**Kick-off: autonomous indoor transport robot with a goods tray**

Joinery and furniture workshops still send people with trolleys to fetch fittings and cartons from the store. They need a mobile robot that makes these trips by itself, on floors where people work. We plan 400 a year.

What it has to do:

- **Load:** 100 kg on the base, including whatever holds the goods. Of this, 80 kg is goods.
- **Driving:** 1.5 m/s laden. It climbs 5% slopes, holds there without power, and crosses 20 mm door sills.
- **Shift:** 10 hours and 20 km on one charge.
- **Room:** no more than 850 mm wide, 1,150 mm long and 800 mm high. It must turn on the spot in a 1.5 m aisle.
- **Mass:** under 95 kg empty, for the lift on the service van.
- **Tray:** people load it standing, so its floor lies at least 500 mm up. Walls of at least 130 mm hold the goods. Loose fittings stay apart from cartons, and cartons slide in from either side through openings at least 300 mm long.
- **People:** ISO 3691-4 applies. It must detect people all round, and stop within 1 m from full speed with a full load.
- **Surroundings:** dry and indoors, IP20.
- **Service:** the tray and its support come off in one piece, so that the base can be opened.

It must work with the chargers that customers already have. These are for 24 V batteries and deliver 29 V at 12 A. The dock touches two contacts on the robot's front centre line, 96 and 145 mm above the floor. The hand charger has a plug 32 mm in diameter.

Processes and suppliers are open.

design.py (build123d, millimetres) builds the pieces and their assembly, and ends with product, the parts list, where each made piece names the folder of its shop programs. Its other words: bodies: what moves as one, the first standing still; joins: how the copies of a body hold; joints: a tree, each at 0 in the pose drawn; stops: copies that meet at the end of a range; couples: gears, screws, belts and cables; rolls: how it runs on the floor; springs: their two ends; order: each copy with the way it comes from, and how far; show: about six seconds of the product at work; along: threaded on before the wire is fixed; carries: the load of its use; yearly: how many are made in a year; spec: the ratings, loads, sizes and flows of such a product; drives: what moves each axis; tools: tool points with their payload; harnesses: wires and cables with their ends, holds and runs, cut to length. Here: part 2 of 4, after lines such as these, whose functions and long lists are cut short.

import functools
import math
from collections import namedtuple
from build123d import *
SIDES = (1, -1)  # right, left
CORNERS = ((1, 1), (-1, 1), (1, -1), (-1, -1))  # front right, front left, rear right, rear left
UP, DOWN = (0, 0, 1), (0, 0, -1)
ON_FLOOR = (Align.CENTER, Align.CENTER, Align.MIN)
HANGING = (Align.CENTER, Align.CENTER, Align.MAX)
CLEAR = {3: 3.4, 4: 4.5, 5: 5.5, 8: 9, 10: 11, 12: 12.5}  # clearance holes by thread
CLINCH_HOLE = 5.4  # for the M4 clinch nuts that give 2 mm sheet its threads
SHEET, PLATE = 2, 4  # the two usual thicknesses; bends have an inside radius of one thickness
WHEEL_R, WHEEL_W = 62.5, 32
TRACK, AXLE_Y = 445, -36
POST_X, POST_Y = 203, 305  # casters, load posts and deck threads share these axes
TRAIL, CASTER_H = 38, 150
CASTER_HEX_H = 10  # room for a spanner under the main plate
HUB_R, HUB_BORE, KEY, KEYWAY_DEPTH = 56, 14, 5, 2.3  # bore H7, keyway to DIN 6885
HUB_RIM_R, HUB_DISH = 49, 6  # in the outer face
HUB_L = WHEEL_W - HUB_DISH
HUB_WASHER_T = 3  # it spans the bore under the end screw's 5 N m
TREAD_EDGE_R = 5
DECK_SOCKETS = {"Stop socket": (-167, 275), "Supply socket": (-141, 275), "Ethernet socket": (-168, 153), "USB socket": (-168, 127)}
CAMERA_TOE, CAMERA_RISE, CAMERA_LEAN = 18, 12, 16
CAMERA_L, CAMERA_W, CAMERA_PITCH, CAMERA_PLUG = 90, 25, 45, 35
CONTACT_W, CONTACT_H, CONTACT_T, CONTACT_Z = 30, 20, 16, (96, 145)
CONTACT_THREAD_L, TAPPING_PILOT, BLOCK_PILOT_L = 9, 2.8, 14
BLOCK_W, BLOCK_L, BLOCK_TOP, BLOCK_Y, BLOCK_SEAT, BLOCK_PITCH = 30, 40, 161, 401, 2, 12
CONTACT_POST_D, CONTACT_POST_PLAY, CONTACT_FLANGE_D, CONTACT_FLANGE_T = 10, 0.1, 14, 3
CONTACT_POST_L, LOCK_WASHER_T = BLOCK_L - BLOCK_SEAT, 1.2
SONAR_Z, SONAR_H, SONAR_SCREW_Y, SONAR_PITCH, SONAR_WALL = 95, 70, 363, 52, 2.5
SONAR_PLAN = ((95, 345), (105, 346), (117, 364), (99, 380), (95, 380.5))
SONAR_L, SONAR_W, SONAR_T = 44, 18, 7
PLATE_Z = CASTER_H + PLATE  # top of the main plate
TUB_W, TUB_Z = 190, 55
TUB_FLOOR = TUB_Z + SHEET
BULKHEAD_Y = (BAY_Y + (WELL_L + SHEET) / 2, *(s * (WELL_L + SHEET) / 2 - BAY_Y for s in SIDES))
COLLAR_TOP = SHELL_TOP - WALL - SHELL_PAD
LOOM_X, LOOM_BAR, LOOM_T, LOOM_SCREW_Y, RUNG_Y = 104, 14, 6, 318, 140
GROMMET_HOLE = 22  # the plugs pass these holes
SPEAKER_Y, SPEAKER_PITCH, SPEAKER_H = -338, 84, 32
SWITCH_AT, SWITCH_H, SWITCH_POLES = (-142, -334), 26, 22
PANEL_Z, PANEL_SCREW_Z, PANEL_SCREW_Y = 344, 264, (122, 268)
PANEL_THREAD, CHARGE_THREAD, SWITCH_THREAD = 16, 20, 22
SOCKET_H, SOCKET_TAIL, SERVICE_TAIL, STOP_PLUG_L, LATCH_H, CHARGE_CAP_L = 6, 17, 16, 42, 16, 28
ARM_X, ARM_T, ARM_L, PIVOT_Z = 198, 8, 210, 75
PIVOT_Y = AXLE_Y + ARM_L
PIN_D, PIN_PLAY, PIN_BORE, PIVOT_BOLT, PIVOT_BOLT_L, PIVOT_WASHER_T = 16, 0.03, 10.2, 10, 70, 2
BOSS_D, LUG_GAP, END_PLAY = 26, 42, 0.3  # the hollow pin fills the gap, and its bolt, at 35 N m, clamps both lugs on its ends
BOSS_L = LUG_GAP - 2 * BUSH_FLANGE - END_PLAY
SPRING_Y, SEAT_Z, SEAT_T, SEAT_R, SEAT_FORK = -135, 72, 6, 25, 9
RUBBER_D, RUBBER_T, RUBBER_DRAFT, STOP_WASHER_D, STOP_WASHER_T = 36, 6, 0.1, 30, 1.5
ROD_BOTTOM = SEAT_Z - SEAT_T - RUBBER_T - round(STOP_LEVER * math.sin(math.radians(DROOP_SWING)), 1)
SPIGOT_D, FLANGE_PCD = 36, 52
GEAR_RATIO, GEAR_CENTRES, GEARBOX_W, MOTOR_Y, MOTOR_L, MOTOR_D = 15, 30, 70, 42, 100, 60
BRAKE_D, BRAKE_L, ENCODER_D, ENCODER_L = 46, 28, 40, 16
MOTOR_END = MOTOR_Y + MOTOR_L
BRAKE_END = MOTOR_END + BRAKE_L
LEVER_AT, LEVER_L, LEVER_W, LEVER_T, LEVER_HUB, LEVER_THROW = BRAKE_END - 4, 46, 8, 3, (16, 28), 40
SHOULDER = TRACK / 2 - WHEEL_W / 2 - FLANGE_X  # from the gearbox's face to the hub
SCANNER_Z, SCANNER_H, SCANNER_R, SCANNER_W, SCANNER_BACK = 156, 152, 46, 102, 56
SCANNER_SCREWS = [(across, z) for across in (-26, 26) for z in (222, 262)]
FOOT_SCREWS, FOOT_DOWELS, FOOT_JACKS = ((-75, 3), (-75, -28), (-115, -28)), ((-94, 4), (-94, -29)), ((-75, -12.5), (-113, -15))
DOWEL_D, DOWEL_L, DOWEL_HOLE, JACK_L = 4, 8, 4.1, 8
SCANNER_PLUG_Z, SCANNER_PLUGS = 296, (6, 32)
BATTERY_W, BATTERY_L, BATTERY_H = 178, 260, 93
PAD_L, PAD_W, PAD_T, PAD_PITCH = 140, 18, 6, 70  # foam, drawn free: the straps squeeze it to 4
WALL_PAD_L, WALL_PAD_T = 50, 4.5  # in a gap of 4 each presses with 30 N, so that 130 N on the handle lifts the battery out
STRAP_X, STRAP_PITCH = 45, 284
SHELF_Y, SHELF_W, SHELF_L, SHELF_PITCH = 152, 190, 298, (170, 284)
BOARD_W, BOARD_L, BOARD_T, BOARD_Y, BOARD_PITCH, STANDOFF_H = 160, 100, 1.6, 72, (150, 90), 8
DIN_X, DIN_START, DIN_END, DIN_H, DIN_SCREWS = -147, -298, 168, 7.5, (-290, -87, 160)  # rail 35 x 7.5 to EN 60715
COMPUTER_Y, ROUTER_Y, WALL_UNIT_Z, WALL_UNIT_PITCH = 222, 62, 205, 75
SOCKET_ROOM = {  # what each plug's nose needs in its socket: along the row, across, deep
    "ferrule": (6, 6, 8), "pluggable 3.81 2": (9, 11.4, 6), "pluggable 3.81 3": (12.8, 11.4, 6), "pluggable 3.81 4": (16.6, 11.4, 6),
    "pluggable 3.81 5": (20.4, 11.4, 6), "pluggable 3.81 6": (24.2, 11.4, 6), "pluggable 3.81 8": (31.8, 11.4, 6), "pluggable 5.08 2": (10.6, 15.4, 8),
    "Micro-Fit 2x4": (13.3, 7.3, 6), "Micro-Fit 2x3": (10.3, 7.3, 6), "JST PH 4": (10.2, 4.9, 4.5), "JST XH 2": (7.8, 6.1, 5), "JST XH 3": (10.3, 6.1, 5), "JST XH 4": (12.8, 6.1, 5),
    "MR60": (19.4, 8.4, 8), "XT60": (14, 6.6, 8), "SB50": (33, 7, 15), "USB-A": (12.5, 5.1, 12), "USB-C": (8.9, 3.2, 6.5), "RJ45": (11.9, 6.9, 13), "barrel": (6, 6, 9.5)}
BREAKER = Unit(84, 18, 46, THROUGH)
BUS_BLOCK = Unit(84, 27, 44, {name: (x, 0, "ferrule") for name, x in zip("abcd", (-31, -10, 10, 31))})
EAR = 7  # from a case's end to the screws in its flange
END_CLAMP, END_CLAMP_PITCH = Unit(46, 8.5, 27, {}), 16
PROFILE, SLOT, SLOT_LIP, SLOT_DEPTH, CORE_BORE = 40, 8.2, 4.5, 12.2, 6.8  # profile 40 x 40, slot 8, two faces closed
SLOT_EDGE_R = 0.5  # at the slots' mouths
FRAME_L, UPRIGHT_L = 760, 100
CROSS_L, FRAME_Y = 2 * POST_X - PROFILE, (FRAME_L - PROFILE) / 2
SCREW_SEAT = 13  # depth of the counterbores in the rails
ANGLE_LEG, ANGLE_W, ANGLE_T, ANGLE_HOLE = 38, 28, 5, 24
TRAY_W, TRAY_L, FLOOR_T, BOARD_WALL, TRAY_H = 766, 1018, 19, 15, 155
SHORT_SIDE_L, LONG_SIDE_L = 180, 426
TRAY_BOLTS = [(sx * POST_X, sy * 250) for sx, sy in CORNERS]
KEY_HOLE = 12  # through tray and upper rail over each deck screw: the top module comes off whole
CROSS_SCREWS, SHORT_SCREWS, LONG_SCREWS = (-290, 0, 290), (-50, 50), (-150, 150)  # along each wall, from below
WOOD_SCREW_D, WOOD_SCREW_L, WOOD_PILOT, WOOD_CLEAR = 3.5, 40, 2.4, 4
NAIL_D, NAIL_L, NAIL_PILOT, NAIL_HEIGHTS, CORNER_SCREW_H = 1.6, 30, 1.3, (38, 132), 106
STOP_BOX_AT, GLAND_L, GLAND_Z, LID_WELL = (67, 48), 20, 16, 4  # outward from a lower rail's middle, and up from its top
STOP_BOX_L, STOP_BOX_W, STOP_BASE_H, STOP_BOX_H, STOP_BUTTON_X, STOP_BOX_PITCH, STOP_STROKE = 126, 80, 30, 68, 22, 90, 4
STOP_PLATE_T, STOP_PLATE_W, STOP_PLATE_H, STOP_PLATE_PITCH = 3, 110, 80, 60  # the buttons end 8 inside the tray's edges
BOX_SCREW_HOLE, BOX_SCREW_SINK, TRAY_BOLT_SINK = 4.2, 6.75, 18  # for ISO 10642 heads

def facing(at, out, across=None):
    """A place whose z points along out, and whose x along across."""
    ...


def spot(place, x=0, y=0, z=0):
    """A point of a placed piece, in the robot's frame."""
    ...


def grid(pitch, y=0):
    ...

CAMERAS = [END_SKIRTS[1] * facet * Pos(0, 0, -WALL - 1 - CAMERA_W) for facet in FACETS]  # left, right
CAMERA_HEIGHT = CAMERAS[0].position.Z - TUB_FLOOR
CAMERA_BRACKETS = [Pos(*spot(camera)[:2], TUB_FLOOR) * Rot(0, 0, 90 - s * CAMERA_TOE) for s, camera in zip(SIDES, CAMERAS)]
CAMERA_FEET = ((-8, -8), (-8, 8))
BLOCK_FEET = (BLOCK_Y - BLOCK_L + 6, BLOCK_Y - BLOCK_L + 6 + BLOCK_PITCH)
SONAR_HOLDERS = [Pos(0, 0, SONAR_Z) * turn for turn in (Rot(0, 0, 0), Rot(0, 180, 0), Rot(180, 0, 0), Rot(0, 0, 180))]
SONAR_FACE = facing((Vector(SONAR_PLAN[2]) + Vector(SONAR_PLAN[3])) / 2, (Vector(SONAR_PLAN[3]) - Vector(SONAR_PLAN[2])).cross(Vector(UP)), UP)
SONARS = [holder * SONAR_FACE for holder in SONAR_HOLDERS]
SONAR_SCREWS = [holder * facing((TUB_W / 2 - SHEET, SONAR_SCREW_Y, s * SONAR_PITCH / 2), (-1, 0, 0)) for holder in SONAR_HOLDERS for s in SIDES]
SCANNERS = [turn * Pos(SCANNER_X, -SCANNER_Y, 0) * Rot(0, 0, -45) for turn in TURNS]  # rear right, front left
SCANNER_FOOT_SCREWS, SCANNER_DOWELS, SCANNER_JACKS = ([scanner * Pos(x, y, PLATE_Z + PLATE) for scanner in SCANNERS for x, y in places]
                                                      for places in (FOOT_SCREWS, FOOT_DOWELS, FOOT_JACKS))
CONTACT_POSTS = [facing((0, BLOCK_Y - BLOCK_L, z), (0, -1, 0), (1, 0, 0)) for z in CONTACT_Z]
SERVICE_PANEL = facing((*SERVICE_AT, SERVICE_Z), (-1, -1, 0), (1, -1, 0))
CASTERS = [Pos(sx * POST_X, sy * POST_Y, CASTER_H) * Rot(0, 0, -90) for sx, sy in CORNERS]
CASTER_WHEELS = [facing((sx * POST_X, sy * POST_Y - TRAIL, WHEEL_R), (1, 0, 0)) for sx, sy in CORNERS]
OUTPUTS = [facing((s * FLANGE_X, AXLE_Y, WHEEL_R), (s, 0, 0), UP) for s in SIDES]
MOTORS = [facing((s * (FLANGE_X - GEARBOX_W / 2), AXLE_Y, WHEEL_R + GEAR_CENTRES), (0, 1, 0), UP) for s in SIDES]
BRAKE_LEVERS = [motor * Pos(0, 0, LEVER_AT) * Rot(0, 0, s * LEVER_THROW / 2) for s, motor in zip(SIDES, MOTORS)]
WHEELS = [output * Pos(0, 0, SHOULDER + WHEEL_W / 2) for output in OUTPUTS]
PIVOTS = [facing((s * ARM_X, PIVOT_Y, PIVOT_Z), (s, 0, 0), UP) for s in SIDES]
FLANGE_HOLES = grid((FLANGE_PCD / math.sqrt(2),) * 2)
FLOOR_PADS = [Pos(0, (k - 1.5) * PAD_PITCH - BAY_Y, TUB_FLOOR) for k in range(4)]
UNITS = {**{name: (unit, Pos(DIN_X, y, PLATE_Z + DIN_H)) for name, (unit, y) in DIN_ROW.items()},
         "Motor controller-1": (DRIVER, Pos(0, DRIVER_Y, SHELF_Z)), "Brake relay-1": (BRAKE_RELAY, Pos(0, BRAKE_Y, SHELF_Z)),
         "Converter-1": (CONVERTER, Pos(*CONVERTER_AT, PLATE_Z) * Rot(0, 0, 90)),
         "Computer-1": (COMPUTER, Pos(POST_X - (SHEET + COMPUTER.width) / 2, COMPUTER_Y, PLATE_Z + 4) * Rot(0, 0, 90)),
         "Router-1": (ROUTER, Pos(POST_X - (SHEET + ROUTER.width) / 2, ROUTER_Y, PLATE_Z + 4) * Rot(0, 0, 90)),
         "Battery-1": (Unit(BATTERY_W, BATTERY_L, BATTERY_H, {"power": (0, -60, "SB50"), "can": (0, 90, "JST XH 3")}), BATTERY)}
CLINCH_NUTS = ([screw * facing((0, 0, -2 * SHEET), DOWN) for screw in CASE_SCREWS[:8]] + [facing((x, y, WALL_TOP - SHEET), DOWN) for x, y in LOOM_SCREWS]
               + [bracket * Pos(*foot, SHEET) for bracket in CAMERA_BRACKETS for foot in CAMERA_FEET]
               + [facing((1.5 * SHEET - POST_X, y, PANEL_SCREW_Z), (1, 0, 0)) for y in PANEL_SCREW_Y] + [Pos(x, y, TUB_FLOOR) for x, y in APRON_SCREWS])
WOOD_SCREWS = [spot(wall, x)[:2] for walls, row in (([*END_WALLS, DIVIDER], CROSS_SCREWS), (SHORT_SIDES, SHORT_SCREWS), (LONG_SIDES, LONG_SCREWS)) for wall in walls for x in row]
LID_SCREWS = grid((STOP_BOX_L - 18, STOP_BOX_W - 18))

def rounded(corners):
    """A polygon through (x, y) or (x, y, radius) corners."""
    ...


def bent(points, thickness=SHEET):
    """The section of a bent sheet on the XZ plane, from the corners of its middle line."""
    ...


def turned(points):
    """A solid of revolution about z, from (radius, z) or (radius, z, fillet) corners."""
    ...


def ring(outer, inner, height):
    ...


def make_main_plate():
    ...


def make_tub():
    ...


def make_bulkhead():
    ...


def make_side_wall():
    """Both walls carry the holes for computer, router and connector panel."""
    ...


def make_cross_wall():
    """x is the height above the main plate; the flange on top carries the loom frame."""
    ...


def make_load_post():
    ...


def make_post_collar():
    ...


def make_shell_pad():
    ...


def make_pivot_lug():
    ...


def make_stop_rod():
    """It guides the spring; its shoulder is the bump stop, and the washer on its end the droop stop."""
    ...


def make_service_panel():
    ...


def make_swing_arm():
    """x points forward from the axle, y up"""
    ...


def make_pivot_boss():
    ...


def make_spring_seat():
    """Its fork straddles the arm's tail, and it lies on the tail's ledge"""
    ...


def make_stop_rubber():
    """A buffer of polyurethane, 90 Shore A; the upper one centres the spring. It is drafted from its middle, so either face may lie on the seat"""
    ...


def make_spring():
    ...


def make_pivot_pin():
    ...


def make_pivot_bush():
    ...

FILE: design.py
def make_wheel_hub():
    with BuildPart() as hub:
        Cylinder(HUB_R, WHEEL_W)
        with Locations((0, 0, WHEEL_W / 2)):
            CounterBoreHole(HUB_BORE / 2, HUB_RIM_R, HUB_DISH)
        chamfer(hub.edges().filter_by(GeomType.CIRCLE).group_by(SortBy.RADIUS)[0], 0.5)
        Box(HUB_BORE / 2 + KEYWAY_DEPTH, KEY, WHEEL_W, align=(Align.MIN, Align.CENTER, Align.CENTER), mode=Mode.SUBTRACT)
    return hub.part


def make_wheel_tread():
    half = WHEEL_W / 2
    return turned([(HUB_R, -half), (WHEEL_R - 0.4, -half, TREAD_EDGE_R), (WHEEL_R, 0), (WHEEL_R - 0.4, half, TREAD_EDGE_R), (HUB_R, half)])


# The bought gearmotor: z is the output axis from the mounting face, or the motor's axis from the axle
OUTPUT_BEARINGS = (-14, 4 - GEARBOX_W)


def make_gearbox(side):
    worm_axis = facing((GEAR_CENTRES, 0, -GEARBOX_W / 2), (0, -side, 0))
    with BuildPart() as box:
        extrude(rounded([(-32, 32 * side, 26), (-32, -34 * side, 26), (-2, -34 * side), (-2, -MOTOR_Y * side), (62, -MOTOR_Y * side), (62, 32 * side, 16)]), GEARBOX_W, dir=DOWN)
        Cylinder(SPIGOT_D / 2, ARM_T - 1, align=ON_FLOOR)
        chamfer(box.edges().group_by(Axis.Z)[-1], 0.8)
        add(turned([(0, OUTPUT_BEARINGS[1] - 1), (15, OUTPUT_BEARINGS[1] - 1), (15, OUTPUT_BEARINGS[1]), (17.5, OUTPUT_BEARINGS[1]), (17.5, -48), (26, -48), (26, -22),
                    (17.5, -22), (17.5, -4), (14, -4), (14, ARM_T), (0, ARM_T)]), mode=Mode.SUBTRACT)
        with Locations(worm_axis * Pos(0, 0, -26)):
            Cylinder(6.1, 26 + MOTOR_Y, align=ON_FLOOR, mode=Mode.SUBTRACT)
        with Locations(*FLANGE_HOLES):
            Cylinder(2.5, 12, align=HANGING, mode=Mode.SUBTRACT)
    return box.part


def make_output_shaft():
    """With its worm wheel, a keyway to DIN 6885 and a tapped end."""
    end, seat = SHOULDER + HUB_L - 1, HUB_BORE / 2 - 0.01
    with BuildPart() as shaft:
        add(turned([(0, OUTPUT_BEARINGS[1]), (8.45, OUTPUT_BEARINGS[1]), (8.45, -55.9), (10.5, -55.9), (10.5, -43), (23.8, -43), (23.8, -27), (10.5, -27), (10.5, -14.1),
                    (8.45, -14.1), (8.45, SHOULDER), (seat, SHOULDER), (seat, end - 0.8), (seat - 0.8, end), (0, end)]))
        with BuildSketch(Plane.YZ.offset(HUB_BORE / 2 - 3)):
            with Locations((0, SHOULDER + 13)):
                SlotOverall(20, KEY, rotation=90)
        extrude(amount=KEY, mode=Mode.SUBTRACT)
        with Locations((0, 0, end)):
            Hole(2.5, 16)
    return shaft.part


def make_output_seal():
    """A shaft seal 17 x 28 x 6, whose lip is drawn 0.3 into the shaft."""
    return turned([(14, 0), (14, 6), (9, 6), (9, 3), (8.15, 1.6), (8.15, 0.6), (9.9, 0.6), (10.2, 4.6), (12.6, 4.6), (12.6, 0)])


def make_key():  # DIN 6885 A
    with BuildPart() as key:
        with BuildSketch():
            SlotOverall(20, KEY)
        extrude(amount=KEY)
        chamfer(key.faces().sort_by(Axis.Z)[0].edges() + key.faces().sort_by(Axis.Z)[-1].edges(), 0.3)
    return key.part


def make_motor_stator():
    radius, end = MOTOR_D / 2, MOTOR_END
    return turned([(6.1, MOTOR_Y), (radius, MOTOR_Y), (radius, end, 2), (4.1, end), (4.1, end - 10), (15.5, end - 10), (15.5, MOTOR_Y + 10), (6.1, MOTOR_Y + 10)])


def make_motor_rotor():
    """Its shaft runs on into the gearbox as the worm, and through the brake into the encoder."""
    end = MOTOR_END - 10.2
    return turned([(0, -25), (6, -25), (6, MOTOR_Y + 10.2), (15, MOTOR_Y + 10.2), (15, end), (4, end), (4, BRAKE_END + 8), (0, BRAKE_END + 8)])


def make_brake():
    """Springs close it and its coil opens it; the release lever swings between the ends of a slot in its underside."""
    with BuildPart() as brake:
        add(turned([(4.1, MOTOR_END), (BRAKE_D / 2, MOTOR_END), (BRAKE_D / 2, BRAKE_END, 1), (4.1, BRAKE_END)]))
        with BuildSketch(Plane.XY.offset(LEVER_AT)):
            Circle(LEVER_HUB[1] / 2 + 0.2)
            edges = [[Vector(-reach, s * LEVER_W / 2).rotate(Axis.Z, -s * LEVER_THROW / 2) for reach in (0, BRAKE_D)] for s in SIDES]
            Polygon(*edges[0], *edges[1][::-1], align=None)
            Circle(LEVER_HUB[0] / 2 - 0.1, mode=Mode.SUBTRACT)
        extrude(amount=LEVER_T / 2 + 0.05, both=True, mode=Mode.SUBTRACT)
    return brake.part


def make_brake_lever():
    """A finger under the side skirt pulls it outward: its cam goes past centre and holds the brake open without power, and its switch breaks the coil's circuit."""
    with BuildPart() as lever:
        with BuildSketch():
            Circle(LEVER_HUB[1] / 2)
            RectangleRounded(LEVER_L, LEVER_W, 3, align=(Align.MAX, Align.CENTER))
            Circle(LEVER_HUB[0] / 2, mode=Mode.SUBTRACT)
        extrude(amount=LEVER_T / 2, both=True)
        with BuildSketch(), Locations((8 - LEVER_L, 0)):  # the grip
            SlotOverall(16, LEVER_W)
        extrude(amount=8, both=True)
    return lever.part


def make_encoder():
    end = BRAKE_END + ENCODER_L
    return turned([(12, BRAKE_END), (ENCODER_D / 2, BRAKE_END), (ENCODER_D / 2, end, 1), (0, end), (0, BRAKE_END + 10), (12, BRAKE_END + 10)])


# The bought casters: z is the swivel axis from the main plate's underside, and the wheel trails toward +x

def make_caster_head():
    with BuildPart() as head:
        with Locations((0, 0, -CASTER_HEX_H)):
            add(turned([(0, -11), (11, -11), (11, -9.2), (8, -9.2), (8, -4), (25, -4), (25, 0, 2), (0, 0)]))
        with BuildSketch():
            RegularPolygon(11, 6, major_radius=False)
        extrude(amount=-CASTER_HEX_H)
        add(turned([(0, 0), (6, 0), (6, 24), (5, 25), (0, 25)]))
    return head.part


def make_caster_fork():
    axle, inside, outside, top = WHEEL_R - CASTER_H, WHEEL_W + 4, WHEEL_W + 10, -CASTER_HEX_H - 4.2
    with BuildPart() as fork:
        with BuildSketch(Plane.XZ):
            add(rounded([(-22, top), (-22, -28, 4), (10, -38, 18), (TRAIL - 18, axle - 20, 19), (TRAIL + 30, axle - 20, 19), (26, top)]))
        extrude(amount=outside / 2, both=True)
        with Locations((0, 0, top - 4.8)):
            Box(4 * WHEEL_R, inside, CASTER_H, align=HANGING, mode=Mode.SUBTRACT)
            Cylinder(27, 4.8, align=ON_FLOOR)
        Cylinder(8.1, 40, mode=Mode.SUBTRACT)
        with Locations(facing((TRAIL, 0, axle), (0, 1, 0))):
            Cylinder(4, inside)
        with BuildSketch(*[facing((TRAIL, s * outside / 2, axle), (0, s, 0)) for s in SIDES]):  # the axle's heads lie flush
            Circle(8)
            Circle(6.5, mode=Mode.SUBTRACT)
        extrude(amount=-1, mode=Mode.SUBTRACT)
    return fork.part


def make_caster_wheel():
    half = WHEEL_W / 2
    side = [(4.1, half + 1.8), (8, half + 1.8), (8, half - 4), (45, half - 4), (45, half - 0.5, 1), (51, half - 0.5)]
    return turned([(r, -z, *rest) for r, z, *rest in side] + side[::-1])


def make_thread_guard():
    """The disc on each side of a caster's wheel that keeps fluff out of its bearing."""
    half = WHEEL_W / 2
    return turned([(8, half - 4), (44, half - 4), (44, half - 2.8), (13, half - 1), (11, half + 1.4), (8, half + 1.4)])


def make_caster_tyre():
    half = WHEEL_W / 2
    return turned([(51, -half), (WHEEL_R, -half, 10), (WHEEL_R, half, 10), (51, half)])


# ---------------------------------------------------------------- sensors and charging

def make_scanner():
    """The housing; x looks out of the corner, and z is the height above the floor."""
    low, top = SCANNER_Z + 56, SCANNER_Z + SCANNER_H
    with BuildPart() as scanner:
        with BuildSketch(Plane.XY.offset(low)):
            with BuildLine():
                FilletPolyline((0, SCANNER_R), (-24, SCANNER_W / 2), (-SCANNER_BACK, SCANNER_W / 2), (-SCANNER_BACK, -SCANNER_W / 2), (-24, -SCANNER_W / 2), (0, -SCANNER_R), radius=6)
                ThreePointArc((0, -SCANNER_R), (SCANNER_R, 0), (0, SCANNER_R))
            make_face()
        extrude(amount=top - low)
        chamfer(scanner.edges().group_by(Axis.Z)[-1], 3)
        with Locations(*[facing((-SCANNER_BACK, y, z), (-1, 0, 0)) for y, z in SCANNER_SCREWS]):
            Hole(2.5, 8)
        for y, diameter in zip(SCANNER_PLUGS, (12, 8)):
            with Locations(facing((-SCANNER_BACK, -y, SCANNER_PLUG_Z), (-1, 0, 0))):
                Hole(diameter / 2, 9)
                Cylinder(diameter / 3, 9, align=HANGING)  # the contact insert
    return scanner.part


def make_scanner_hood():
    """The conical window, with the scan plane 36 above its cap, and the spine that stands behind it in the blind quarter."""
    with BuildPart() as hood:
        add(turned([(0, 0), (SCANNER_R, 0, 3), (SCANNER_R, 17), (SCANNER_R - 1.5, 17), (33, 52), (33, 56), (0, 56)]))
        spine = [(-24, 16), (-46, 38, 4), (1 - SCANNER_BACK, 38, 4)]
        extrude(Pos(0, 0, 17) * rounded(spine + [(x, -y, *r) for x, y, *r in spine[::-1]]), 39)
    return hood.part


def make_scanner_bracket():
    """Two dowels fix its bearing. It tilts about them on two jack screws, which set the scan plane's pitch against the three foot screws"""
    back, top, tail, half = -SCANNER_BACK - PLATE / 2, SCANNER_SCREWS[1][1] + 10 - PLATE_Z, -124, 36
    with BuildPart() as bracket:
        extrude(bent([(tail, PLATE / 2), (back, PLATE / 2), (back, top)], PLATE), half, both=True)
        extrude(Plane.YZ * rounded([(12, -1), (40, -1), (40, 56), (half, 56), (12, 32)]), tail, mode=Mode.SUBTRACT)  # room for the load post
        extrude(rounded([(tail, -12), (tail + 24, 12), (tail, 12)]), PLATE, mode=Mode.SUBTRACT)  # and for the cross wall
        for diameter, places in ((CLEAR[5], FOOT_SCREWS), (DOWEL_D, FOOT_DOWELS), (5, FOOT_JACKS)):
            with Locations(*places):
                Hole(diameter / 2)
        with Locations(*[facing((-SCANNER_BACK, y, z - PLATE_Z), (1, 0, 0)) for y, z in SCANNER_SCREWS]):
            Hole(CLEAR[5] / 2 + 0.25, PLATE)  # with play to level the scan plane sideways
    return bracket.part


def make_camera():
    with BuildPart() as camera:
        with BuildSketch():
            SlotOverall(CAMERA_L, CAMERA_W)
        extrude(amount=CAMERA_W)
        fillet(camera.edges().group_by(Axis.Z)[0], 3)
        with GridLocations(CAMERA_PITCH, 0, 2, 1):
            Cylinder(1.5, 5, align=ON_FLOOR, mode=Mode.SUBTRACT)
        with Locations(*[(x, 0, CAMERA_W) for x in (-32, -17, 12, 32)]):  # lenses and projector
            Hole(4.5, 1)
        with Locations((CAMERA_PLUG, 0, 0)):
            Box(*SOCKET_ROOM["USB-C"], rotation=(0, 0, 90), align=ON_FLOOR, mode=Mode.SUBTRACT)
    return camera.part


def make_camera_bracket():
    """One bracket serves both cameras: it has the holes for a lean to either side"""
    back = Pos(0, 0, CAMERA_HEIGHT) * Rot(0, 90 - CAMERA_RISE, 0)
    top = spot(back, -27, 0, -SHEET / 2)
    heel = top[0] + (top[2] - SHEET / 2) * math.tan(math.radians(CAMERA_RISE))
    with BuildPart() as bracket:
        extrude(bent([(-15, SHEET / 2), (heel, SHEET / 2), (top[0], top[2])]), 14, both=True)
        with Locations(*[back * Rot(0, 0, s * CAMERA_LEAN) * Pos(k * CAMERA_PITCH / 2, 0, 0) for s, k in CORNERS]):
            Hole(CLEAR[3] / 2, SHEET + 1)
        with Locations(*[(x, y, SHEET) for x, y in CAMERA_FEET]):
            Hole(CLINCH_HOLE / 2, SHEET)
    return bracket.part


def make_contact_block():
    """x points forward to the contacts' seats and y up from the tub's floor"""
    with BuildPart() as block:
        with BuildSketch():
            Rectangle(BLOCK_L, BLOCK_TOP - TUB_FLOOR, align=(Align.MAX, Align.MIN))
            with Locations(*[(0, z - TUB_FLOOR) for z in CONTACT_Z]):
                Rectangle(2 * BLOCK_SEAT, CONTACT_H + 0.4, mode=Mode.SUBTRACT)
        extrude(amount=BLOCK_W / 2, both=True)
        with Locations(*[facing((0, z - TUB_FLOOR, 0), (1, 0, 0)) for z in CONTACT_Z]):
            Hole(CONTACT_POST_D / 2)
        with Locations(*[facing((y - BLOCK_Y, 0, 0), (0, -1, 0)) for y in BLOCK_FEET]):
            Hole(TAPPING_PILOT / 2, BLOCK_PILOT_L)
    return block.part


def make_contact_post():
    """It carries the current through the block: the screw clamps ring terminal, post and contact metal to metal, and the block is only captive"""
    bore, stem, flange = CLEAR[5] / 2, (CONTACT_POST_D - CONTACT_POST_PLAY) / 2, CONTACT_FLANGE_D / 2
    return turned([(bore, -CONTACT_POST_L), (stem - 0.3, -CONTACT_POST_L), (stem, 0.3 - CONTACT_POST_L), (stem, 0), (flange, 0), (flange, CONTACT_FLANGE_T), (bore, CONTACT_FLANGE_T)])


def make_dock_contact():
    with BuildPart() as contact:
        Box(CONTACT_W, CONTACT_H, CONTACT_T, align=ON_FLOOR)
        Cylinder(2.5, CONTACT_THREAD_L, align=ON_FLOOR, mode=Mode.SUBTRACT)
        Cylinder(2.1, CONTACT_THREAD_L + 2.5, align=ON_FLOOR, mode=Mode.SUBTRACT)
    return contact.part


def sonar_body(inset=0):
    """The holder as a solid, drafted away from the tub's wall; with an inset, the room inside it."""
    wall = Plane.YZ.offset(TUB_W / 2)
    (x, start), *_, (_, end) = SONAR_PLAN
    with BuildPart() as body:
        with BuildSketch():
            Polygon((x - 10, start - 1), *SONAR_PLAN[1:-1], (x - 4, end + 0.5), align=None)
            if inset:
                offset(amount=-inset, kind=Kind.INTERSECTION)
        extrude(amount=SONAR_H, both=True)
        with BuildSketch(wall):
            with Locations((SONAR_SCREW_Y, 0)):
                Rectangle(SONAR_H, SONAR_H - 2 * inset)
        extrude(amount=30, taper=2, mode=Mode.INTERSECT)
        fillet([edge for edge in body.edges() if edge.center().X > x + 0.1], 1.5 if inset else 2.5)
    return body.part


def make_sonar_holder():
    with BuildPart() as holder:
        add(sonar_body())
        add(sonar_body(SONAR_WALL), mode=Mode.SUBTRACT)
        with BuildSketch(Plane.YZ.offset(TUB_W / 2)):  # window for the plug
            with Locations((SONAR_FACE.position.Y - 1.5, 0)):
                RectangleRounded(11, 18, 3)
        extrude(amount=25, taper=3, mode=Mode.SUBTRACT)
        with Locations(*[facing((TUB_W / 2, SONAR_SCREW_Y, s * SONAR_PITCH / 2), (1, 0, 0)) for s in SIDES]):  # screw bosses
            Cone(3.2, 3.5, 25, align=ON_FLOOR)
            Cone(TAPPING_PILOT / 2 + 0.1, TAPPING_PILOT / 2 - 0.05, 18, align=ON_FLOOR, mode=Mode.SUBTRACT)
        add(sonar_body(), mode=Mode.INTERSECT)
    return holder.part


def make_sonar():
    with BuildPart() as sonar:
        with BuildSketch():
            SlotOverall(SONAR_L, SONAR_W)
        extrude(amount=SONAR_T)
        Box(*SOCKET_ROOM["JST PH 4"], align=ON_FLOOR, mode=Mode.SUBTRACT)
        with Locations((0, 0, SONAR_T)), GridLocations(SONAR_L - SONAR_W - 2, 0, 2, 1):  # sender and receiver
            Cylinder(8, 1, align=ON_FLOOR)
            Cylinder(6.5, 3, mode=Mode.SUBTRACT)
        with BuildSketch(Plane.XY.offset(SONAR_T)):  # the crystal's can
            SlotOverall(10, 4, rotation=90)
        extrude(amount=1)
    return sonar.part


# ---------------------------------------------------------------- battery and electronics

def foam_pad(length, thickness):
    with BuildPart() as pad:
        with BuildSketch():
            RectangleRounded(length, PAD_W, 3)
        extrude(amount=thickness)
    return pad.part


def make_battery_pad():
    return foam_pad(PAD_L, PAD_T)


def make_wall_pad():
    return foam_pad(WALL_PAD_L, WALL_PAD_T)


def make_battery():
    with BuildPart() as battery:
        add(unit_case(UNITS["Battery-1"][0], 8))
        chamfer(battery.edges().group_by(Axis.Z)[0], 3)
        with BuildSketch(Plane.YZ):  # the carrying handle
            with Locations((15, BATTERY_H)):
                add(rounded([(-52, 0), (52, 0), (52, 34, 12), (-52, 34, 12)]))
                add(rounded([(-42, 0), (42, 0), (42, 24, 6), (-42, 24, 6)]), mode=Mode.SUBTRACT)
        extrude(amount=10, both=True)
    return battery.part


def make_battery_strap():
    with BuildPart() as strap:
        with BuildSketch():
            RectangleRounded(24, STRAP_PITCH + 16, 4)
            with GridLocations(0, STRAP_PITCH, 1, 2):
                Circle(CLEAR[4] / 2, mode=Mode.SUBTRACT)
        extrude(amount=SHEET)
    return strap.part


BOARD_HOLES = grid(BOARD_PITCH) + [(0, s * BOARD_PITCH[1] / 2) for s in SIDES]


def make_shelf():
    """The lid of the second battery bay; it spreads the motor controller's heat."""
    with BuildPart() as shelf:
        with BuildSketch():
            with Locations((0, SHELF_Y)):
                RectangleRounded(SHELF_W, SHELF_L, 6)
            for diameter, places in ((CLEAR[4], grid(SHELF_PITCH, SHELF_Y)), (CLINCH_HOLE, [tuple(spot(nut)[:2]) for nut in CLINCH_NUTS[:8]]), (4.2, [(x, y + BOARD_Y) for x, y in BOARD_HOLES])):
                with Locations(*places):
                    Circle(diameter / 2, mode=Mode.SUBTRACT)
            with Locations((0, BOARD_Y)), GridLocations(0, 16, 1, 4):
                SlotOverall(110, 6, mode=Mode.SUBTRACT)
        extrude(amount=SHEET)
    return shelf.part


def make_interface_board():
    with BuildPart() as board:
        Box(BOARD_W, BOARD_L, BOARD_T, align=ON_FLOOR)
        with Locations(*BOARD_HOLES):
            Hole(1.6)
    return board.part


def make_loom_frame():
    """Two bars and two rungs above the electronics, to which the harnesses are tied."""
    with BuildPart() as frame:
        with BuildSketch() as plan:
            with GridLocations(2 * LOOM_X, 0, 2, 1):
                Rectangle(LOOM_BAR, 2 * LOOM_SCREW_Y + LOOM_BAR)
            with Locations((0, 0), (0, RUNG_Y)):
                Rectangle(2 * LOOM_X, LOOM_BAR)
            fillet(plan.vertices(), 4)
            with GridLocations(2 * LOOM_X, 2 * LOOM_SCREW_Y, 2, 2):
                Circle(CLEAR[4] / 2, mode=Mode.SUBTRACT)
        extrude(amount=LOOM_T)
    return frame.part


def make_connector_panel():
    """It hangs on the left wall and shows through the deck's two recesses."""
    wall = SHEET - POST_X
    with BuildPart() as panel:
        extrude(bent([(-124, SHEET / 2), (wall, SHEET / 2), (wall, PANEL_SCREW_Z - PANEL_Z - 8)]), -300)
        extrude(rounded([(-210, 108), (-124, 108, 4), (-124, 298, 4), (-179, 298, 2), (-179, 281, 2), (-210, 281)]), 100, both=True, mode=Mode.INTERSECT)
        with Locations(*DECK_SOCKETS.values()):
            Hole(PANEL_THREAD / 2 + 0.1)
        with Locations(*[facing((wall, y, PANEL_SCREW_Z - PANEL_Z + SHEET), (1, 0, 0)) for y in PANEL_SCREW_Y]):
            Hole(CLINCH_HOLE / 2, SHEET)
    return panel.part


def make_din_rail():
    half = [(13.5, 0), (13.5, DIN_H - 1), (17.5, DIN_H - 1), (17.5, DIN_H), (12.5, DIN_H), (12.5, 1)]
    with BuildPart() as rail:
        extrude(Plane.XZ.offset(-DIN_START) * rounded(half + [(-x, z) for x, z in half[::-1]]), DIN_END - DIN_START, dir=(0, 1, 0))
        with Locations(*[(0, y) for y in DIN_SCREWS]):
            Hole(CLEAR[4] / 2)
    return rail.part


def unit_case(unit, corner=1.5):
    """The case of a bought unit, with its sockets in the top."""
    with BuildPart() as case:
        with BuildSketch():
            RectangleRounded(unit.length, unit.width, corner)
        extrude(amount=unit.height)
        chamfer(case.edges().group_by(Axis.Z)[-1], 1)
        for x, y, plug in unit.ports.values():
            with Locations((x, y, unit.height)):
                Box(*SOCKET_ROOM[plug], align=HANGING, mode=Mode.SUBTRACT)
    return case.part


def make_rail_unit(unit):
    """A unit whose two catches snap under the lips of the 35 rail."""
    with BuildPart() as device:
        add(unit_case(unit))
        for s in SIDES:
            catch = [(17.6, 0), (17.6, -1.05), (17, -1.05), (17.6, -3.5), (19.2, -3.5), (19.2, 0)]
            extrude(Plane.XZ * rounded([(s * x, z) for x, z in catch]), unit.width / 2 - 2, both=True)
        if unit is BREAKER:  # nose and lever
            with Locations((0, 0, unit.height - 1)):
                Box(45, unit.width - 2, 17, align=ON_FLOOR)
                Box(6, 10, 25, align=ON_FLOOR)
    return device.part


def make_end_clamp():
    """It snaps under the lips of the 35 rail, and its two screws bear on the rail's floor."""
    with BuildPart() as clamp:
        add(make_rail_unit(END_CLAMP))
        with GridLocations(END_CLAMP_PITCH, 0, 2, 1):
            Cylinder(1.5, DIN_H - 1, align=HANGING)
        with Locations((0, 0, END_CLAMP.height)), GridLocations(END_CLAMP_PITCH, 0, 2, 1):  # the slotted heads in their wells
            Hole(2.75, 4)
            Box(5, 0.8, 5, align=HANGING, mode=Mode.SUBTRACT)
    return clamp.part


def make_flanged_unit(unit):
    with BuildPart() as device:
        add(unit_case(unit, 3))
        with BuildSketch():
            RectangleRounded(unit.length + 4 * EAR, unit.width, 3)
            with GridLocations(unit.length + 2 * EAR, unit.width - 20, 2, 2):
                Circle(CLEAR[4] / 2, mode=Mode.SUBTRACT)
        extrude(amount=SHEET)
    return device.part


def make_wall_unit(unit):
    """A unit that stands on edge, with vents in its face and two tapped holes in its back."""
    with BuildPart() as device:
        add(unit_case(unit, 4))
        with Locations(facing((0, -unit.width / 2, WALL_UNIT_Z - PLATE_Z - 4), (0, -1, 0), (1, 0, 0))), GridLocations(WALL_UNIT_PITCH, 0, 2, 1):
            Hole(2, 8)
        with Locations((0, unit.width / 2, unit.height / 2)), GridLocations(9, 0, 9, 1):
            Box(3, 3, unit.height / 2, mode=Mode.SUBTRACT)
    return device.part


def make_speaker():
    """A cased loudspeaker that sounds downward."""
    with BuildPart() as speaker:
        add(turned([(0, 8), (12, 8), (28, 0), (34, 0), (34, 22, 4), (20, SPEAKER_H, 4), (0, SPEAKER_H)]))
        with BuildSketch():
            SlotOverall(SPEAKER_PITCH + 14, 14)
            Circle(30, mode=Mode.SUBTRACT)
            with GridLocations(SPEAKER_PITCH, 0, 2, 1):
                Circle(2, mode=Mode.SUBTRACT)
        extrude(amount=8)
    return speaker.part


def make_disconnect():
    """The battery switch: its body stands on the main plate, and its knob hangs into the rear wheel arch."""
    with BuildPart() as switch:
        add(turned([(0, -12), (SWITCH_THREAD / 2, -12), (SWITCH_THREAD / 2, 0), (21, 0), (21, SWITCH_H, 3), (0, SWITCH_H)]))
        with Locations((0, 0, -12)):
            Box(20, 6, 10, align=HANGING)
        with Locations((0, 0, SWITCH_H)), GridLocations(SWITCH_POLES, 0, 2, 1):
            Box(*SOCKET_ROOM["ferrule"], align=HANGING, mode=Mode.SUBTRACT)
    return switch.part


def make_deck_socket(plug="M12", back=None):
    with BuildPart() as socket:
        add(turned([(0, -SOCKET_TAIL), (PANEL_THREAD / 2, -SOCKET_TAIL), (PANEL_THREAD / 2, 0), (10, 0), (10, SOCKET_H, 0.5), (0, SOCKET_H)]))
        latch = [(8.4, 0), (9.2, 0), (9.2, LATCH_H - 0.8), (12, LATCH_H - 0.8), (12, LATCH_H), (8.4, LATCH_H, 1)]  # the tab that frees the plug
        extrude(Plane.XZ * rounded(latch), 3, both=True)
        with Locations((0, 0, SOCKET_H)):
            if plug == "M12":
                Hole(6, 9)
            else:
                Box(*SOCKET_ROOM[plug], align=HANGING, mode=Mode.SUBTRACT)
        if back:
            with Locations((0, 0, -SOCKET_TAIL)):
                Box(*SOCKET_ROOM[back], align=ON_FLOOR, mode=Mode.SUBTRACT)
    return socket.part


def make_stop_plug():
    return turned([(0, -9), (6, -9), (6, 0), (7.5, 0), (7.5, 26), (4.5, STOP_PLUG_L), (0, STOP_PLUG_L)])


def make_charge_socket():
    """With its dust cap."""
    return turned([(0, -SERVICE_TAIL), (CHARGE_THREAD / 2, -SERVICE_TAIL), (CHARGE_THREAD / 2, 0), (14, 0), (14, 4), (12, 4), (12, 10),
                   (14, 10), (14, CHARGE_CAP_L, 4), (0, CHARGE_CAP_L)])


def make_power_button():
    return turned([(0, -SERVICE_TAIL), (PANEL_THREAD / 2, -SERVICE_TAIL), (PANEL_THREAD / 2, 0), (9.5, 0), (9, 2), (6.5, 2), (6.5, 3.5, 0.8), (0, 3.5)])


def make_panel_nut(thread):
    with BuildPart() as nut:
        with BuildSketch():
            RegularPolygon({16: 19, 20: 24, 22: 27}[thread] / 2, 6, major_radius=False, rotation=30)
            Circle(thread / 2, mode=Mode.SUBTRACT)
        extrude(amount=3)
    return nut.part


def make_grommet(bore):
    """A slit grommet, which goes round its cable and then into the main plate from below; the slit is left out"""
    hole = GROMMET_HOLE / 2
    return turned([(bore / 2, -2), (hole + 2, -2, 1), (hole + 2, 0), (hole, 0), (hole, PLATE), (hole + 0.8, PLATE), (hole, PLATE + 2), (bore / 2, PLATE + 2)])

# ---------------------------------------------------------------- top module

@functools.cache
def profile_section():
    """Profile 40 x 40 with slot 8; the slots toward +x and +y are open, and the other two faces are closed."""
    half = PROFILE / 2
    floor, lip = half - SLOT_DEPTH, half - SLOT_LIP
    with BuildSketch() as section:
        RectangleRounded(PROFILE, PROFILE, 3)
        Circle(CORE_BORE / 2, mode=Mode.SUBTRACT)
        with GridLocations(30.5, 30.5, 2, 2):
            RectangleRounded(5.5, 5.5, 1, mode=Mode.SUBTRACT)
        for turn in (0, 90, 180, 270):
            mouth = [(lip, 10.25, 0.5), (lip, SLOT / 2), (half + 1, SLOT / 2)] if turn < 180 else [(half - 2, 10.25, 1)]
            side = [(floor, 6, 1), (12, 10.25, 1)] + mouth
            add(rounded([(x, -y, *r) for x, y, *r in side] + side[::-1]), rotation=turn, mode=Mode.SUBTRACT)
        fillet([section.vertices().sort_by_distance(at)[0] for s in SIDES for at in ((half, s * SLOT / 2, 0), (s * SLOT / 2, half, 0))], SLOT_EDGE_R)
    return section.sketch


def profile(length, holes=()):
    """A length of profile along z. holes: (z, side of y on which the screw's head sinks in, thread)."""
    with BuildPart() as rail:
        extrude(profile_section(), length / 2, both=True)
        for z, side, thread in holes:
            with Locations(facing((0, side * PROFILE / 2, z), (0, side, 0))):
                CounterBoreHole(CLEAR[thread] / 2, HEAD_BORE[thread] / 2, SCREW_SEAT, PROFILE)
    return rail.part


HEAD_BORE = {8: 15, 10: 18}
LOWER_HOLES = [(s * POST_Y, 1, 10) for s in SIDES] + [(s * FRAME_Y, -1, 8) for s in SIDES]
UPPER_HOLES = [(s * FRAME_Y, 1, 8) for s in SIDES]
UPRIGHT_THREAD_L = 22


def make_lower_rail():
    return profile(FRAME_L, LOWER_HOLES)


def make_upper_rail():
    with BuildPart() as rail:
        add(profile(FRAME_L, UPPER_HOLES))
        with Locations(*[facing((0, 0, s * POST_Y), (0, 1, 0)) for s in SIDES]):
            Hole(KEY_HOLE / 2)
    return rail.part


def make_cross_rail():
    return profile(CROSS_L)


def make_upright():
    with BuildPart() as upright:
        add(profile(UPRIGHT_L))
        with Locations((0, 0, UPRIGHT_L / 2), (0, 0, -UPRIGHT_L / 2)):
            Cylinder(4, 2 * UPRIGHT_THREAD_L, mode=Mode.SUBTRACT)
    return upright.part


def make_frame_angle():
    with BuildPart() as angle:
        extrude(rounded([(0, 0), (ANGLE_LEG, 0), (ANGLE_LEG, ANGLE_T), (ANGLE_T, ANGLE_LEG), (0, ANGLE_LEG)]), ANGLE_W / 2, both=True)
        with Locations((ANGLE_T, ANGLE_T, 0)):
            Box(ANGLE_LEG, ANGLE_LEG, ANGLE_W - 6, align=(Align.MIN, Align.MIN, Align.CENTER), mode=Mode.SUBTRACT)
        with Locations(facing((ANGLE_HOLE, 0, 0), (0, 1, 0)), facing((0, ANGLE_HOLE, 0), (1, 0, 0))):
            Hole(CLEAR[8] / 2, ANGLE_T)
    return angle.part


def make_slot_nut():
    half = [(4.35, -6.4), (6.75, -4), (6.75, 0), (3.9, 0), (3.9, 1.2)]
    with BuildPart() as nut:
        extrude(Plane.YZ.offset(-8) * rounded(half + [(-y, z) for y, z in half[::-1]]), 22)
        with Locations((11.6, 0, -5.9)):
            Sphere(1.75)  # the sprung ball
        Hole(4)
    return nut.part


def make_tray_floor():
    with BuildPart() as floor:
        Box(TRAY_W, TRAY_L, FLOOR_T, align=ON_FLOOR)
        with Locations(*[(x, y, FLOOR_T) for x, y in TRAY_BOLTS]):
            CounterSinkHole(CLEAR[8] / 2, TRAY_BOLT_SINK / 2, counter_sink_angle=90)
        with GridLocations(2 * POST_X, 2 * POST_Y, 2, 2):
            Hole(KEY_HOLE / 2)
        with Locations(*[facing((x, y, 0), DOWN) for x, y in WOOD_SCREWS]):
            CounterSinkHole(WOOD_CLEAR / 2, WOOD_SCREW_D, counter_sink_angle=90)
    return floor.part


# Nails and corner screws: the ends at which they pass the face or enter the edge
TrayWall = namedtuple("TrayWall", "length screws face_nails end_nails face_screws end_screws")
END_WALL = TrayWall(TRAY_W, CROSS_SCREWS, SIDES, (), SIDES, ())
CROSS_WALL = TrayWall(TRAY_W - 2 * BOARD_WALL, CROSS_SCREWS, (), SIDES, (), ())
SHORT_SIDE = TrayWall(SHORT_SIDE_L, SHORT_SCREWS, (), (-1,), (), (-1,))
LONG_SIDE = TrayWall(LONG_SIDE_L, LONG_SCREWS, (-1,), (1,), (), (1,))


def pilot_holes(wall):
    """(mouth, way in, diameter, depth) of each pilot hole in a wall of the tray."""
    return ([((x, 0, 0), (0, 1, 0), WOOD_PILOT, WOOD_SCREW_L - FLOOR_T + 1) for x in wall.screws]
            + [((s * (wall.length - BOARD_WALL) / 2, y, BOARD_WALL / 2), DOWN, NAIL_PILOT, 12) for s in wall.face_nails for y in NAIL_HEIGHTS]
            + [((s * wall.length / 2, y, 0), (-s, 0, 0), NAIL_PILOT, 10) for s in wall.end_nails for y in NAIL_HEIGHTS]
            + [((s * wall.length / 2, CORNER_SCREW_H, 0), (-s, 0, 0), WOOD_PILOT, WOOD_SCREW_L - BOARD_WALL - 2) for s in wall.end_screws])


def sunk_holes(wall):
    return [(s * (wall.length - BOARD_WALL) / 2, CORNER_SCREW_H, BOARD_WALL / 2) for s in wall.face_screws]


def tray_wall(wall):
    with BuildPart() as board:
        Box(wall.length, TRAY_H, BOARD_WALL, align=(Align.CENTER, Align.MIN, Align.CENTER))
        for mouth, inward, diameter, depth in pilot_holes(wall):
            with Locations(facing(mouth, inward)):
                Cylinder(diameter / 2, depth, align=ON_FLOOR, mode=Mode.SUBTRACT)
        for mouth in sunk_holes(wall):
            with Locations(mouth):
                CounterSinkHole(WOOD_CLEAR / 2, WOOD_SCREW_D, counter_sink_angle=90)
    return board.part


def make_tray_end():
    return tray_wall(END_WALL)


def make_tray_divider():
    return tray_wall(CROSS_WALL)


def make_tray_short_side():
    return tray_wall(SHORT_SIDE)


def make_tray_long_side():
    return tray_wall(LONG_SIDE)


def make_hook_tape():
    with BuildPart() as tape:
        Box(25, 102, 2, align=ON_FLOOR)
    return tape.part


def make_carton():
    with BuildPart() as carton:
        Box(70, 110, 46, align=ON_FLOOR)
        chamfer(carton.edges(), 0.8)
    return carton.part


def make_stop_box_plate():
    """It lies on a lower rail, and its flange holds a stop box out near the tray's edge; x points outward from the rail's middle"""
    face, height = STOP_BOX_AT
    middle = face - STOP_PLATE_T / 2
    with BuildPart() as plate:
        extrude(bent([(2 - PROFILE / 2, STOP_PLATE_T / 2), (middle, STOP_PLATE_T / 2), (middle, STOP_PLATE_H)], STOP_PLATE_T), STOP_PLATE_W / 2, both=True)
        with Locations(*[(0, s * STOP_PLATE_PITCH / 2, STOP_PLATE_T) for s in SIDES]):
            Hole(CLEAR[8] / 2, STOP_PLATE_T)
        with Locations(*[facing((face - STOP_PLATE_T, s * STOP_BOX_PITCH / 2, height), (-1, 0, 0)) for s in SIDES]):
            CounterSinkHole(BOX_SCREW_HOLE / 2, BOX_SCREW_SINK / 2, counter_sink_angle=90)
    return plate.part


def stop_box_arch():
    """The base's raised cable entry, which the lid fits round."""
    with BuildPart() as arch:
        with Locations(facing((-STOP_BOX_L / 2, 0, STOP_BASE_H), (1, 0, 0))):
            Cylinder(24, 5, align=ON_FLOOR)
    return arch.part


def make_stop_box_base():
    with BuildPart() as base:
        with BuildSketch():
            RectangleRounded(STOP_BOX_L, STOP_BOX_W, 6)
        extrude(amount=STOP_BASE_H)
        add(stop_box_arch())
        gland = turned([(0, 0), (11, 0), (11, 5), (9.5, 5), (9.5, GLAND_L, 5), (0, GLAND_L)])
        add([facing((s * STOP_BOX_L / 2, 0, GLAND_Z), (s, 0, 0)) * gland for s in SIDES])  # one without a cable is plugged
        with GridLocations(STOP_BOX_PITCH, 0, 2, 1):
            Cylinder(1.5, 8, align=ON_FLOOR, mode=Mode.SUBTRACT)
    return base.part


def make_stop_box_lid():
    with BuildPart() as lid:
        with BuildSketch(Plane.XY.offset(STOP_BASE_H)):
            RectangleRounded(STOP_BOX_L, STOP_BOX_W, 6)
        extrude(amount=STOP_BOX_H - STOP_BASE_H, taper=2)
        fillet(lid.edges().group_by(Axis.Z)[-1], 2.5)
        add(stop_box_arch(), mode=Mode.SUBTRACT)
        with Locations((0, 0, STOP_BOX_H)):
            with GridLocations(2 * STOP_BUTTON_X, 0, 2, 1):
                Hole(11.2, 20)
            with Locations(*LID_SCREWS):
                Hole(3.2, LID_WELL)
    return lid.part


def make_lid_screw():
    """The cross-recessed head of a captive screw, in its well."""
    with BuildPart() as head:
        add(turned([(0, 0), (2.9, 0), (2.9, 2.4, 1), (0, 2.4)]))
        with Locations((0, 0, 2.4)), PolarLocations(0, 2, angular_range=180):
            Box(3.4, 0.8, 1.4, align=HANGING, mode=Mode.SUBTRACT)
    return head.part


def make_stop_button():
    return turned([(0, STOP_STROKE - 20), (11.1, STOP_STROKE - 20), (11.1, 12), (15, 12), (19, 34, 3), (10, 37), (0, 37)])


def make_reset_button():
    return turned([(0, -20), (11.2, -20), (11.2, 0), (14.8, 0), (14.8, 9, 1.5), (11.5, 9), (11.5, 8), (0, 8)])


# ---------------------------------------------------------------- standard fasteners

def socket_screw(outline, top, key, depth):
    with BuildPart() as screw:
        add(turned(outline))
        with BuildSketch(Plane.XY.offset(top)):
            RegularPolygon(key / 2, 6, major_radius=False)
        extrude(amount=-depth, mode=Mode.SUBTRACT)
    return screw.part


def shank(d, length):
    return [(0, -length), (0.4 * d, -length), (d / 2, 0.1 * d - length)]


def make_button_screw(d, length):  # ISO 7380
    head, key = {3: (5.7, 2), 4: (7.6, 2.5), 5: (9.5, 3), 8: (14, 5)}[d]
    height = 0.55 * d
    return socket_screw(shank(d, length) + [(d / 2, 0), (head / 2, 0), (head / 2, 0.15 * height), (0.39 * head, 0.65 * height), (0.23 * head, height), (0, height)], height, key, 0.6 * height)


def make_cap_screw(d, length):  # ISO 4762
    head, key = {5: (8.5, 4), 8: (13, 6), 10: (16, 8)}[d]
    return socket_screw(shank(d, length) + [(d / 2, 0), (head / 2, 0), (head / 2, 0.9 * d), (head / 2 - 0.1 * d, d), (0, d)], d, key, 0.55 * d)


def make_countersunk_screw(d, length):  # ISO 10642
    return socket_screw(shank(d, length) + [(d / 2, -0.62 * d), (1.12 * d, 0), (0, 0)], 0, {3: 2, 8: 5}[d], 0.44 * d)


def make_wood_screw():
    d = WOOD_SCREW_D
    return socket_screw([(0, -WOOD_SCREW_L), (0.15, -WOOD_SCREW_L), (d / 2, 1.2 * d - WOOD_SCREW_L), (d / 2, -d / 2), (d, 0), (0, 0)], 0, 2.2, 1.5)


def make_tapping_screw():
    return socket_screw([(0, -13), (0.35, -13), (1.75, -10.2), (1.75, 0), (3.3, 0), (3.3, 1.7), (2.25, 2.9), (0, 2.9)], 2.9, 2.2, 1.5)


def make_nail():
    return turned([(0, -NAIL_L), (NAIL_D / 2, 2.6 - NAIL_L), (NAIL_D / 2, -1.8), (1.2, -0.8), (1.2, 0), (0, 0)])


def make_clinch_nut():
    return turned([(2, -0.9), (CLINCH_HOLE / 2, -0.9), (CLINCH_HOLE / 2, 0), (3.95, 0), (3.95, 2), (2, 2)])


def make_lock_nut():  # ISO 7040 M10
    with BuildPart() as nut:
        with BuildSketch():
            RegularPolygon(8, 6, major_radius=False)
        extrude(amount=8.4)
        with Locations((0, 0, 8.4)):
            Cone(7.5, 6.4, 3, align=ON_FLOOR)
        Hole(PIVOT_BOLT / 2)
    return nut.part


def make_jack_screw():  # ISO 4026 M5
    return socket_screw(shank(5, JACK_L) + [(2.5, 0), (0, 0)], 0, 2.5, 3)


def make_dowel():  # ISO 2338 m6
    with BuildPart() as dowel:
        Cylinder(DOWEL_D / 2, DOWEL_L, align=ON_FLOOR)
        chamfer(dowel.edges().filter_by(GeomType.CIRCLE), 0.4)
    return dowel.part


def make_lock_washer():  # DIN 127 B M5, pressed flat
    with BuildPart() as washer:
        add(ring(9.2, 5.6, LOCK_WASHER_T))
        Box(5, 0.3, 5, rotation=(30, 0, 0), align=(Align.MIN, Align.CENTER, Align.CENTER), mode=Mode.SUBTRACT)
    return washer.part


def copies(piece, places):
    return [place * piece for place in places]


def at_posts(z):
    return [Pos(sx * POST_X, sy * POST_Y, z) for sx, sy in CORNERS]


if __name__ == "__main__":
    m4 = make_button_screw(4, 8)
    tapping = make_tapping_screw()
    breaker, bus_block, deck_socket = make_rail_unit(BREAKER), make_rail_unit(BUS_BLOCK), make_deck_socket()
    assembly = Compound(children=[
        Pos(0, 0, CASTER_H) * make_main_plate(),  # Main plate-1
        Pos(0, 0, TUB_Z) * make_tub(),  # Tub-1
        *copies(make_bulkhead(), [facing((0, y, TUB_FLOOR), (0, -1, 0), (1, 0, 0)) for y in BULKHEAD_Y]),  # Bulkhead
        *copies(make_load_post(), at_posts(PLATE_Z)),  # Load post
        *copies(make_post_collar(), at_posts(COLLAR_TOP - PLATE)),  # Post collar
        *copies(make_shell_pad(), at_posts(COLLAR_TOP)),  # Shell pad
        *copies(make_side_wall(), [facing((s * POST_X, 0, 0), (1, 0, 0), (0, 1, 0)) for s in SIDES]),  # Side wall
        *copies(make_cross_wall(), [facing((0, s * (POST_Y - SHEET / 2), PLATE_Z), (0, s, 0), UP) for s in SIDES]),  # Cross wall
        *copies(make_pivot_lug(), [facing((s * (ARM_X + k * (LUG_GAP + PLATE) / 2), PIVOT_Y, PIVOT_Z), (1, 0, 0), (0, 1, 0)) for s, k in CORNERS]),  # Pivot lug
        *copies(make_stop_rod(), [Pos(s * ARM_X, SPRING_Y, ROD_BOTTOM) for s in SIDES]),  # Stop rod
        SERVICE_PANEL * make_service_panel(),  # Service panel-1
        *copies(make_clinch_nut(), CLINCH_NUTS),  # Clinch nut

        *copies(make_swing_arm(), [facing((s * ARM_X, AXLE_Y, WHEEL_R), (1, 0, 0), (0, 1, 0)) for s in SIDES]),  # Swing arm
        *copies(make_pivot_boss(), PIVOTS),  # Pivot boss
        *copies(make_pivot_bush(), [pivot * Rot(flip, 0, 0) * Pos(0, 0, BOSS_L / 2) for flip in (0, 180) for pivot in PIVOTS]),  # Pivot bush
        *copies(make_pivot_pin(), PIVOTS),  # Pivot pin
        *copies(ring(20, 10.5, PIVOT_WASHER_T), [pivot * Rot(flip, 0, 0) * Pos(0, 0, LUG_GAP / 2 + PLATE) for flip in (180, 0) for pivot in PIVOTS]),  # Pivot washer
        *copies(make_cap_screw(PIVOT_BOLT, PIVOT_BOLT_L), [pivot * Pos(0, 0, LUG_GAP / 2 + PLATE + PIVOT_WASHER_T) for pivot in PIVOTS]),  # Pivot bolt
        *copies(make_lock_nut(), [pivot * Rot(180, 0, 0) * Pos(0, 0, LUG_GAP / 2 + PLATE + PIVOT_WASHER_T) for pivot in PIVOTS]),  # Pivot nut
        *copies(make_spring_seat(), [Pos(s * ARM_X, SPRING_Y, SEAT_Z - SEAT_T) for s in SIDES]),  # Spring seat
        *copies(make_stop_rubber(), [Pos(s * ARM_X, SPRING_Y, z) for z in (SEAT_Z, SEAT_Z - SEAT_T - RUBBER_T) for s in SIDES]),  # Stop rubber
        *copies(make_spring(), [Pos(s * ARM_X, SPRING_Y, SEAT_Z) for s in SIDES]),  # Spring
        *copies(ring(STOP_WASHER_D, 8.4, STOP_WASHER_T), [Pos(s * ARM_X, SPRING_Y, ROD_BOTTOM - STOP_WASHER_T) for s in SIDES]),  # Stop washer
        *copies(make_button_screw(8, 16), [facing((s * ARM_X, SPRING_Y, ROD_BOTTOM - STOP_WASHER_T), DOWN) for s in SIDES]),  # Stop screw
        OUTPUTS[0] * make_gearbox(1),  # Right gearbox-1
        OUTPUTS[1] * make_gearbox(-1),  # Left gearbox-1
        *copies(ring(35, 17, 10), [output * Pos(0, 0, z) for z in OUTPUT_BEARINGS for output in OUTPUTS]),  # Output bearing
        *copies(make_output_seal(), [output * Pos(0, 0, -2) for output in OUTPUTS]),  # Output seal
        *copies(make_output_shaft(), OUTPUTS),  # Output shaft
        *copies(make_motor_stator(), MOTORS),  # Motor stator
        *copies(make_motor_rotor(), MOTORS),  # Motor rotor
        *copies(make_brake(), MOTORS),  # Brake
        *copies(make_brake_lever(), BRAKE_LEVERS),  # Brake lever
        *copies(make_encoder(), MOTORS),  # Encoder
        *copies(make_button_screw(5, 16), [output * Pos(x, y, ARM_T) for output in OUTPUTS for x, y in FLANGE_HOLES]),  # Gearbox screw
        *copies(make_key(), [output * facing((HUB_BORE / 2 - 3, 0, SHOULDER + 13), (1, 0, 0), UP) for output in OUTPUTS]),  # Key
        *copies(make_wheel_hub(), WHEELS),  # Wheel hub
        *copies(make_wheel_tread(), WHEELS),  # Wheel tread
        *copies(ring(25, 5.3, HUB_WASHER_T), [wheel * Pos(0, 0, WHEEL_W / 2 - HUB_DISH) for wheel in WHEELS]),  # Hub washer
        *copies(make_button_screw(5, 16), [wheel * Pos(0, 0, WHEEL_W / 2 - HUB_DISH + HUB_WASHER_T) for wheel in WHEELS]),  # Hub screw
        *copies(make_caster_head(), CASTERS),  # Caster head
        *copies(make_caster_fork(), CASTERS),  # Caster fork
        *copies(make_caster_wheel(), CASTER_WHEELS),  # Caster wheel
        *copies(make_thread_guard(), [wheel * Rot(flip, 0, 0) for wheel in CASTER_WHEELS for flip in (0, 180)]),  # Thread guard
        *copies(make_caster_tyre(), CASTER_WHEELS),  # Caster tyre

        *copies(make_scanner(), SCANNERS),  # Scanner
        *copies(make_scanner_hood(), [scanner * Pos(0, 0, SCANNER_Z) for scanner in SCANNERS]),  # Scanner hood
        *copies(make_scanner_bracket(), [scanner * Pos(0, 0, PLATE_Z) for scanner in SCANNERS]),  # Scanner bracket
        *copies(make_button_screw(5, 10), [scanner * facing((-SCANNER_BACK - PLATE, y, z), (-1, 0, 0)) for scanner in SCANNERS for y, z in SCANNER_SCREWS]),  # Scanner screw
        *copies(make_button_screw(5, 10), SCANNER_FOOT_SCREWS),  # Foot screw
        *copies(make_dowel(), [dowel * Pos(0, 0, -DOWEL_L) for dowel in SCANNER_DOWELS]),  # Foot dowel
        *copies(make_jack_screw(), [jack * Pos(0, 0, JACK_L - PLATE) for jack in SCANNER_JACKS]),  # Jack screw
        *copies(make_camera(), CAMERAS),  # Camera
        *copies(make_camera_bracket(), CAMERA_BRACKETS),  # Camera bracket
        *copies(make_button_screw(3, 6), [camera * facing((s * CAMERA_PITCH / 2, 0, -SHEET), DOWN) for camera in CAMERAS for s in SIDES]),  # Camera screw
        *copies(m4, [bracket * facing((*foot, -SHEET), DOWN) for bracket in CAMERA_BRACKETS for foot in CAMERA_FEET]),  # Tub screw
        facing((0, BLOCK_Y, TUB_FLOOR), (1, 0, 0), (0, 1, 0)) * make_contact_block(),  # Contact block-1
        *copies(make_dock_contact(), [facing((0, BLOCK_Y - BLOCK_SEAT, z), (0, 1, 0), (1, 0, 0)) for z in CONTACT_Z]),  # Dock contact
        *copies(make_contact_post(), CONTACT_POSTS),  # Contact post
        *copies(make_lock_washer(), [post * Pos(0, 0, CONTACT_FLANGE_T) for post in CONTACT_POSTS]),  # Contact washer
        *copies(make_cap_screw(5, 50), [post * Pos(0, 0, CONTACT_FLANGE_T + LOCK_WASHER_T) for post in CONTACT_POSTS]),  # Contact screw
        *copies(tapping, [facing((0, y, TUB_Z), DOWN) for y in BLOCK_FEET]),  # Block screw
        *copies(make_sonar_holder(), SONAR_HOLDERS),  # Sonar holder
        *copies(make_sonar(), SONARS),  # Sonar
        *copies(tapping, SONAR_SCREWS),  # Sonar screw
        Pos(0, SPEAKER_Y, TUB_FLOOR) * make_speaker(),  # Speaker-1
        *copies(m4, [facing((s * SPEAKER_PITCH / 2, SPEAKER_Y, TUB_Z), DOWN) for s in SIDES]),  # Tub screw

        *copies(make_battery_pad(), FLOOR_PADS),  # Battery pad
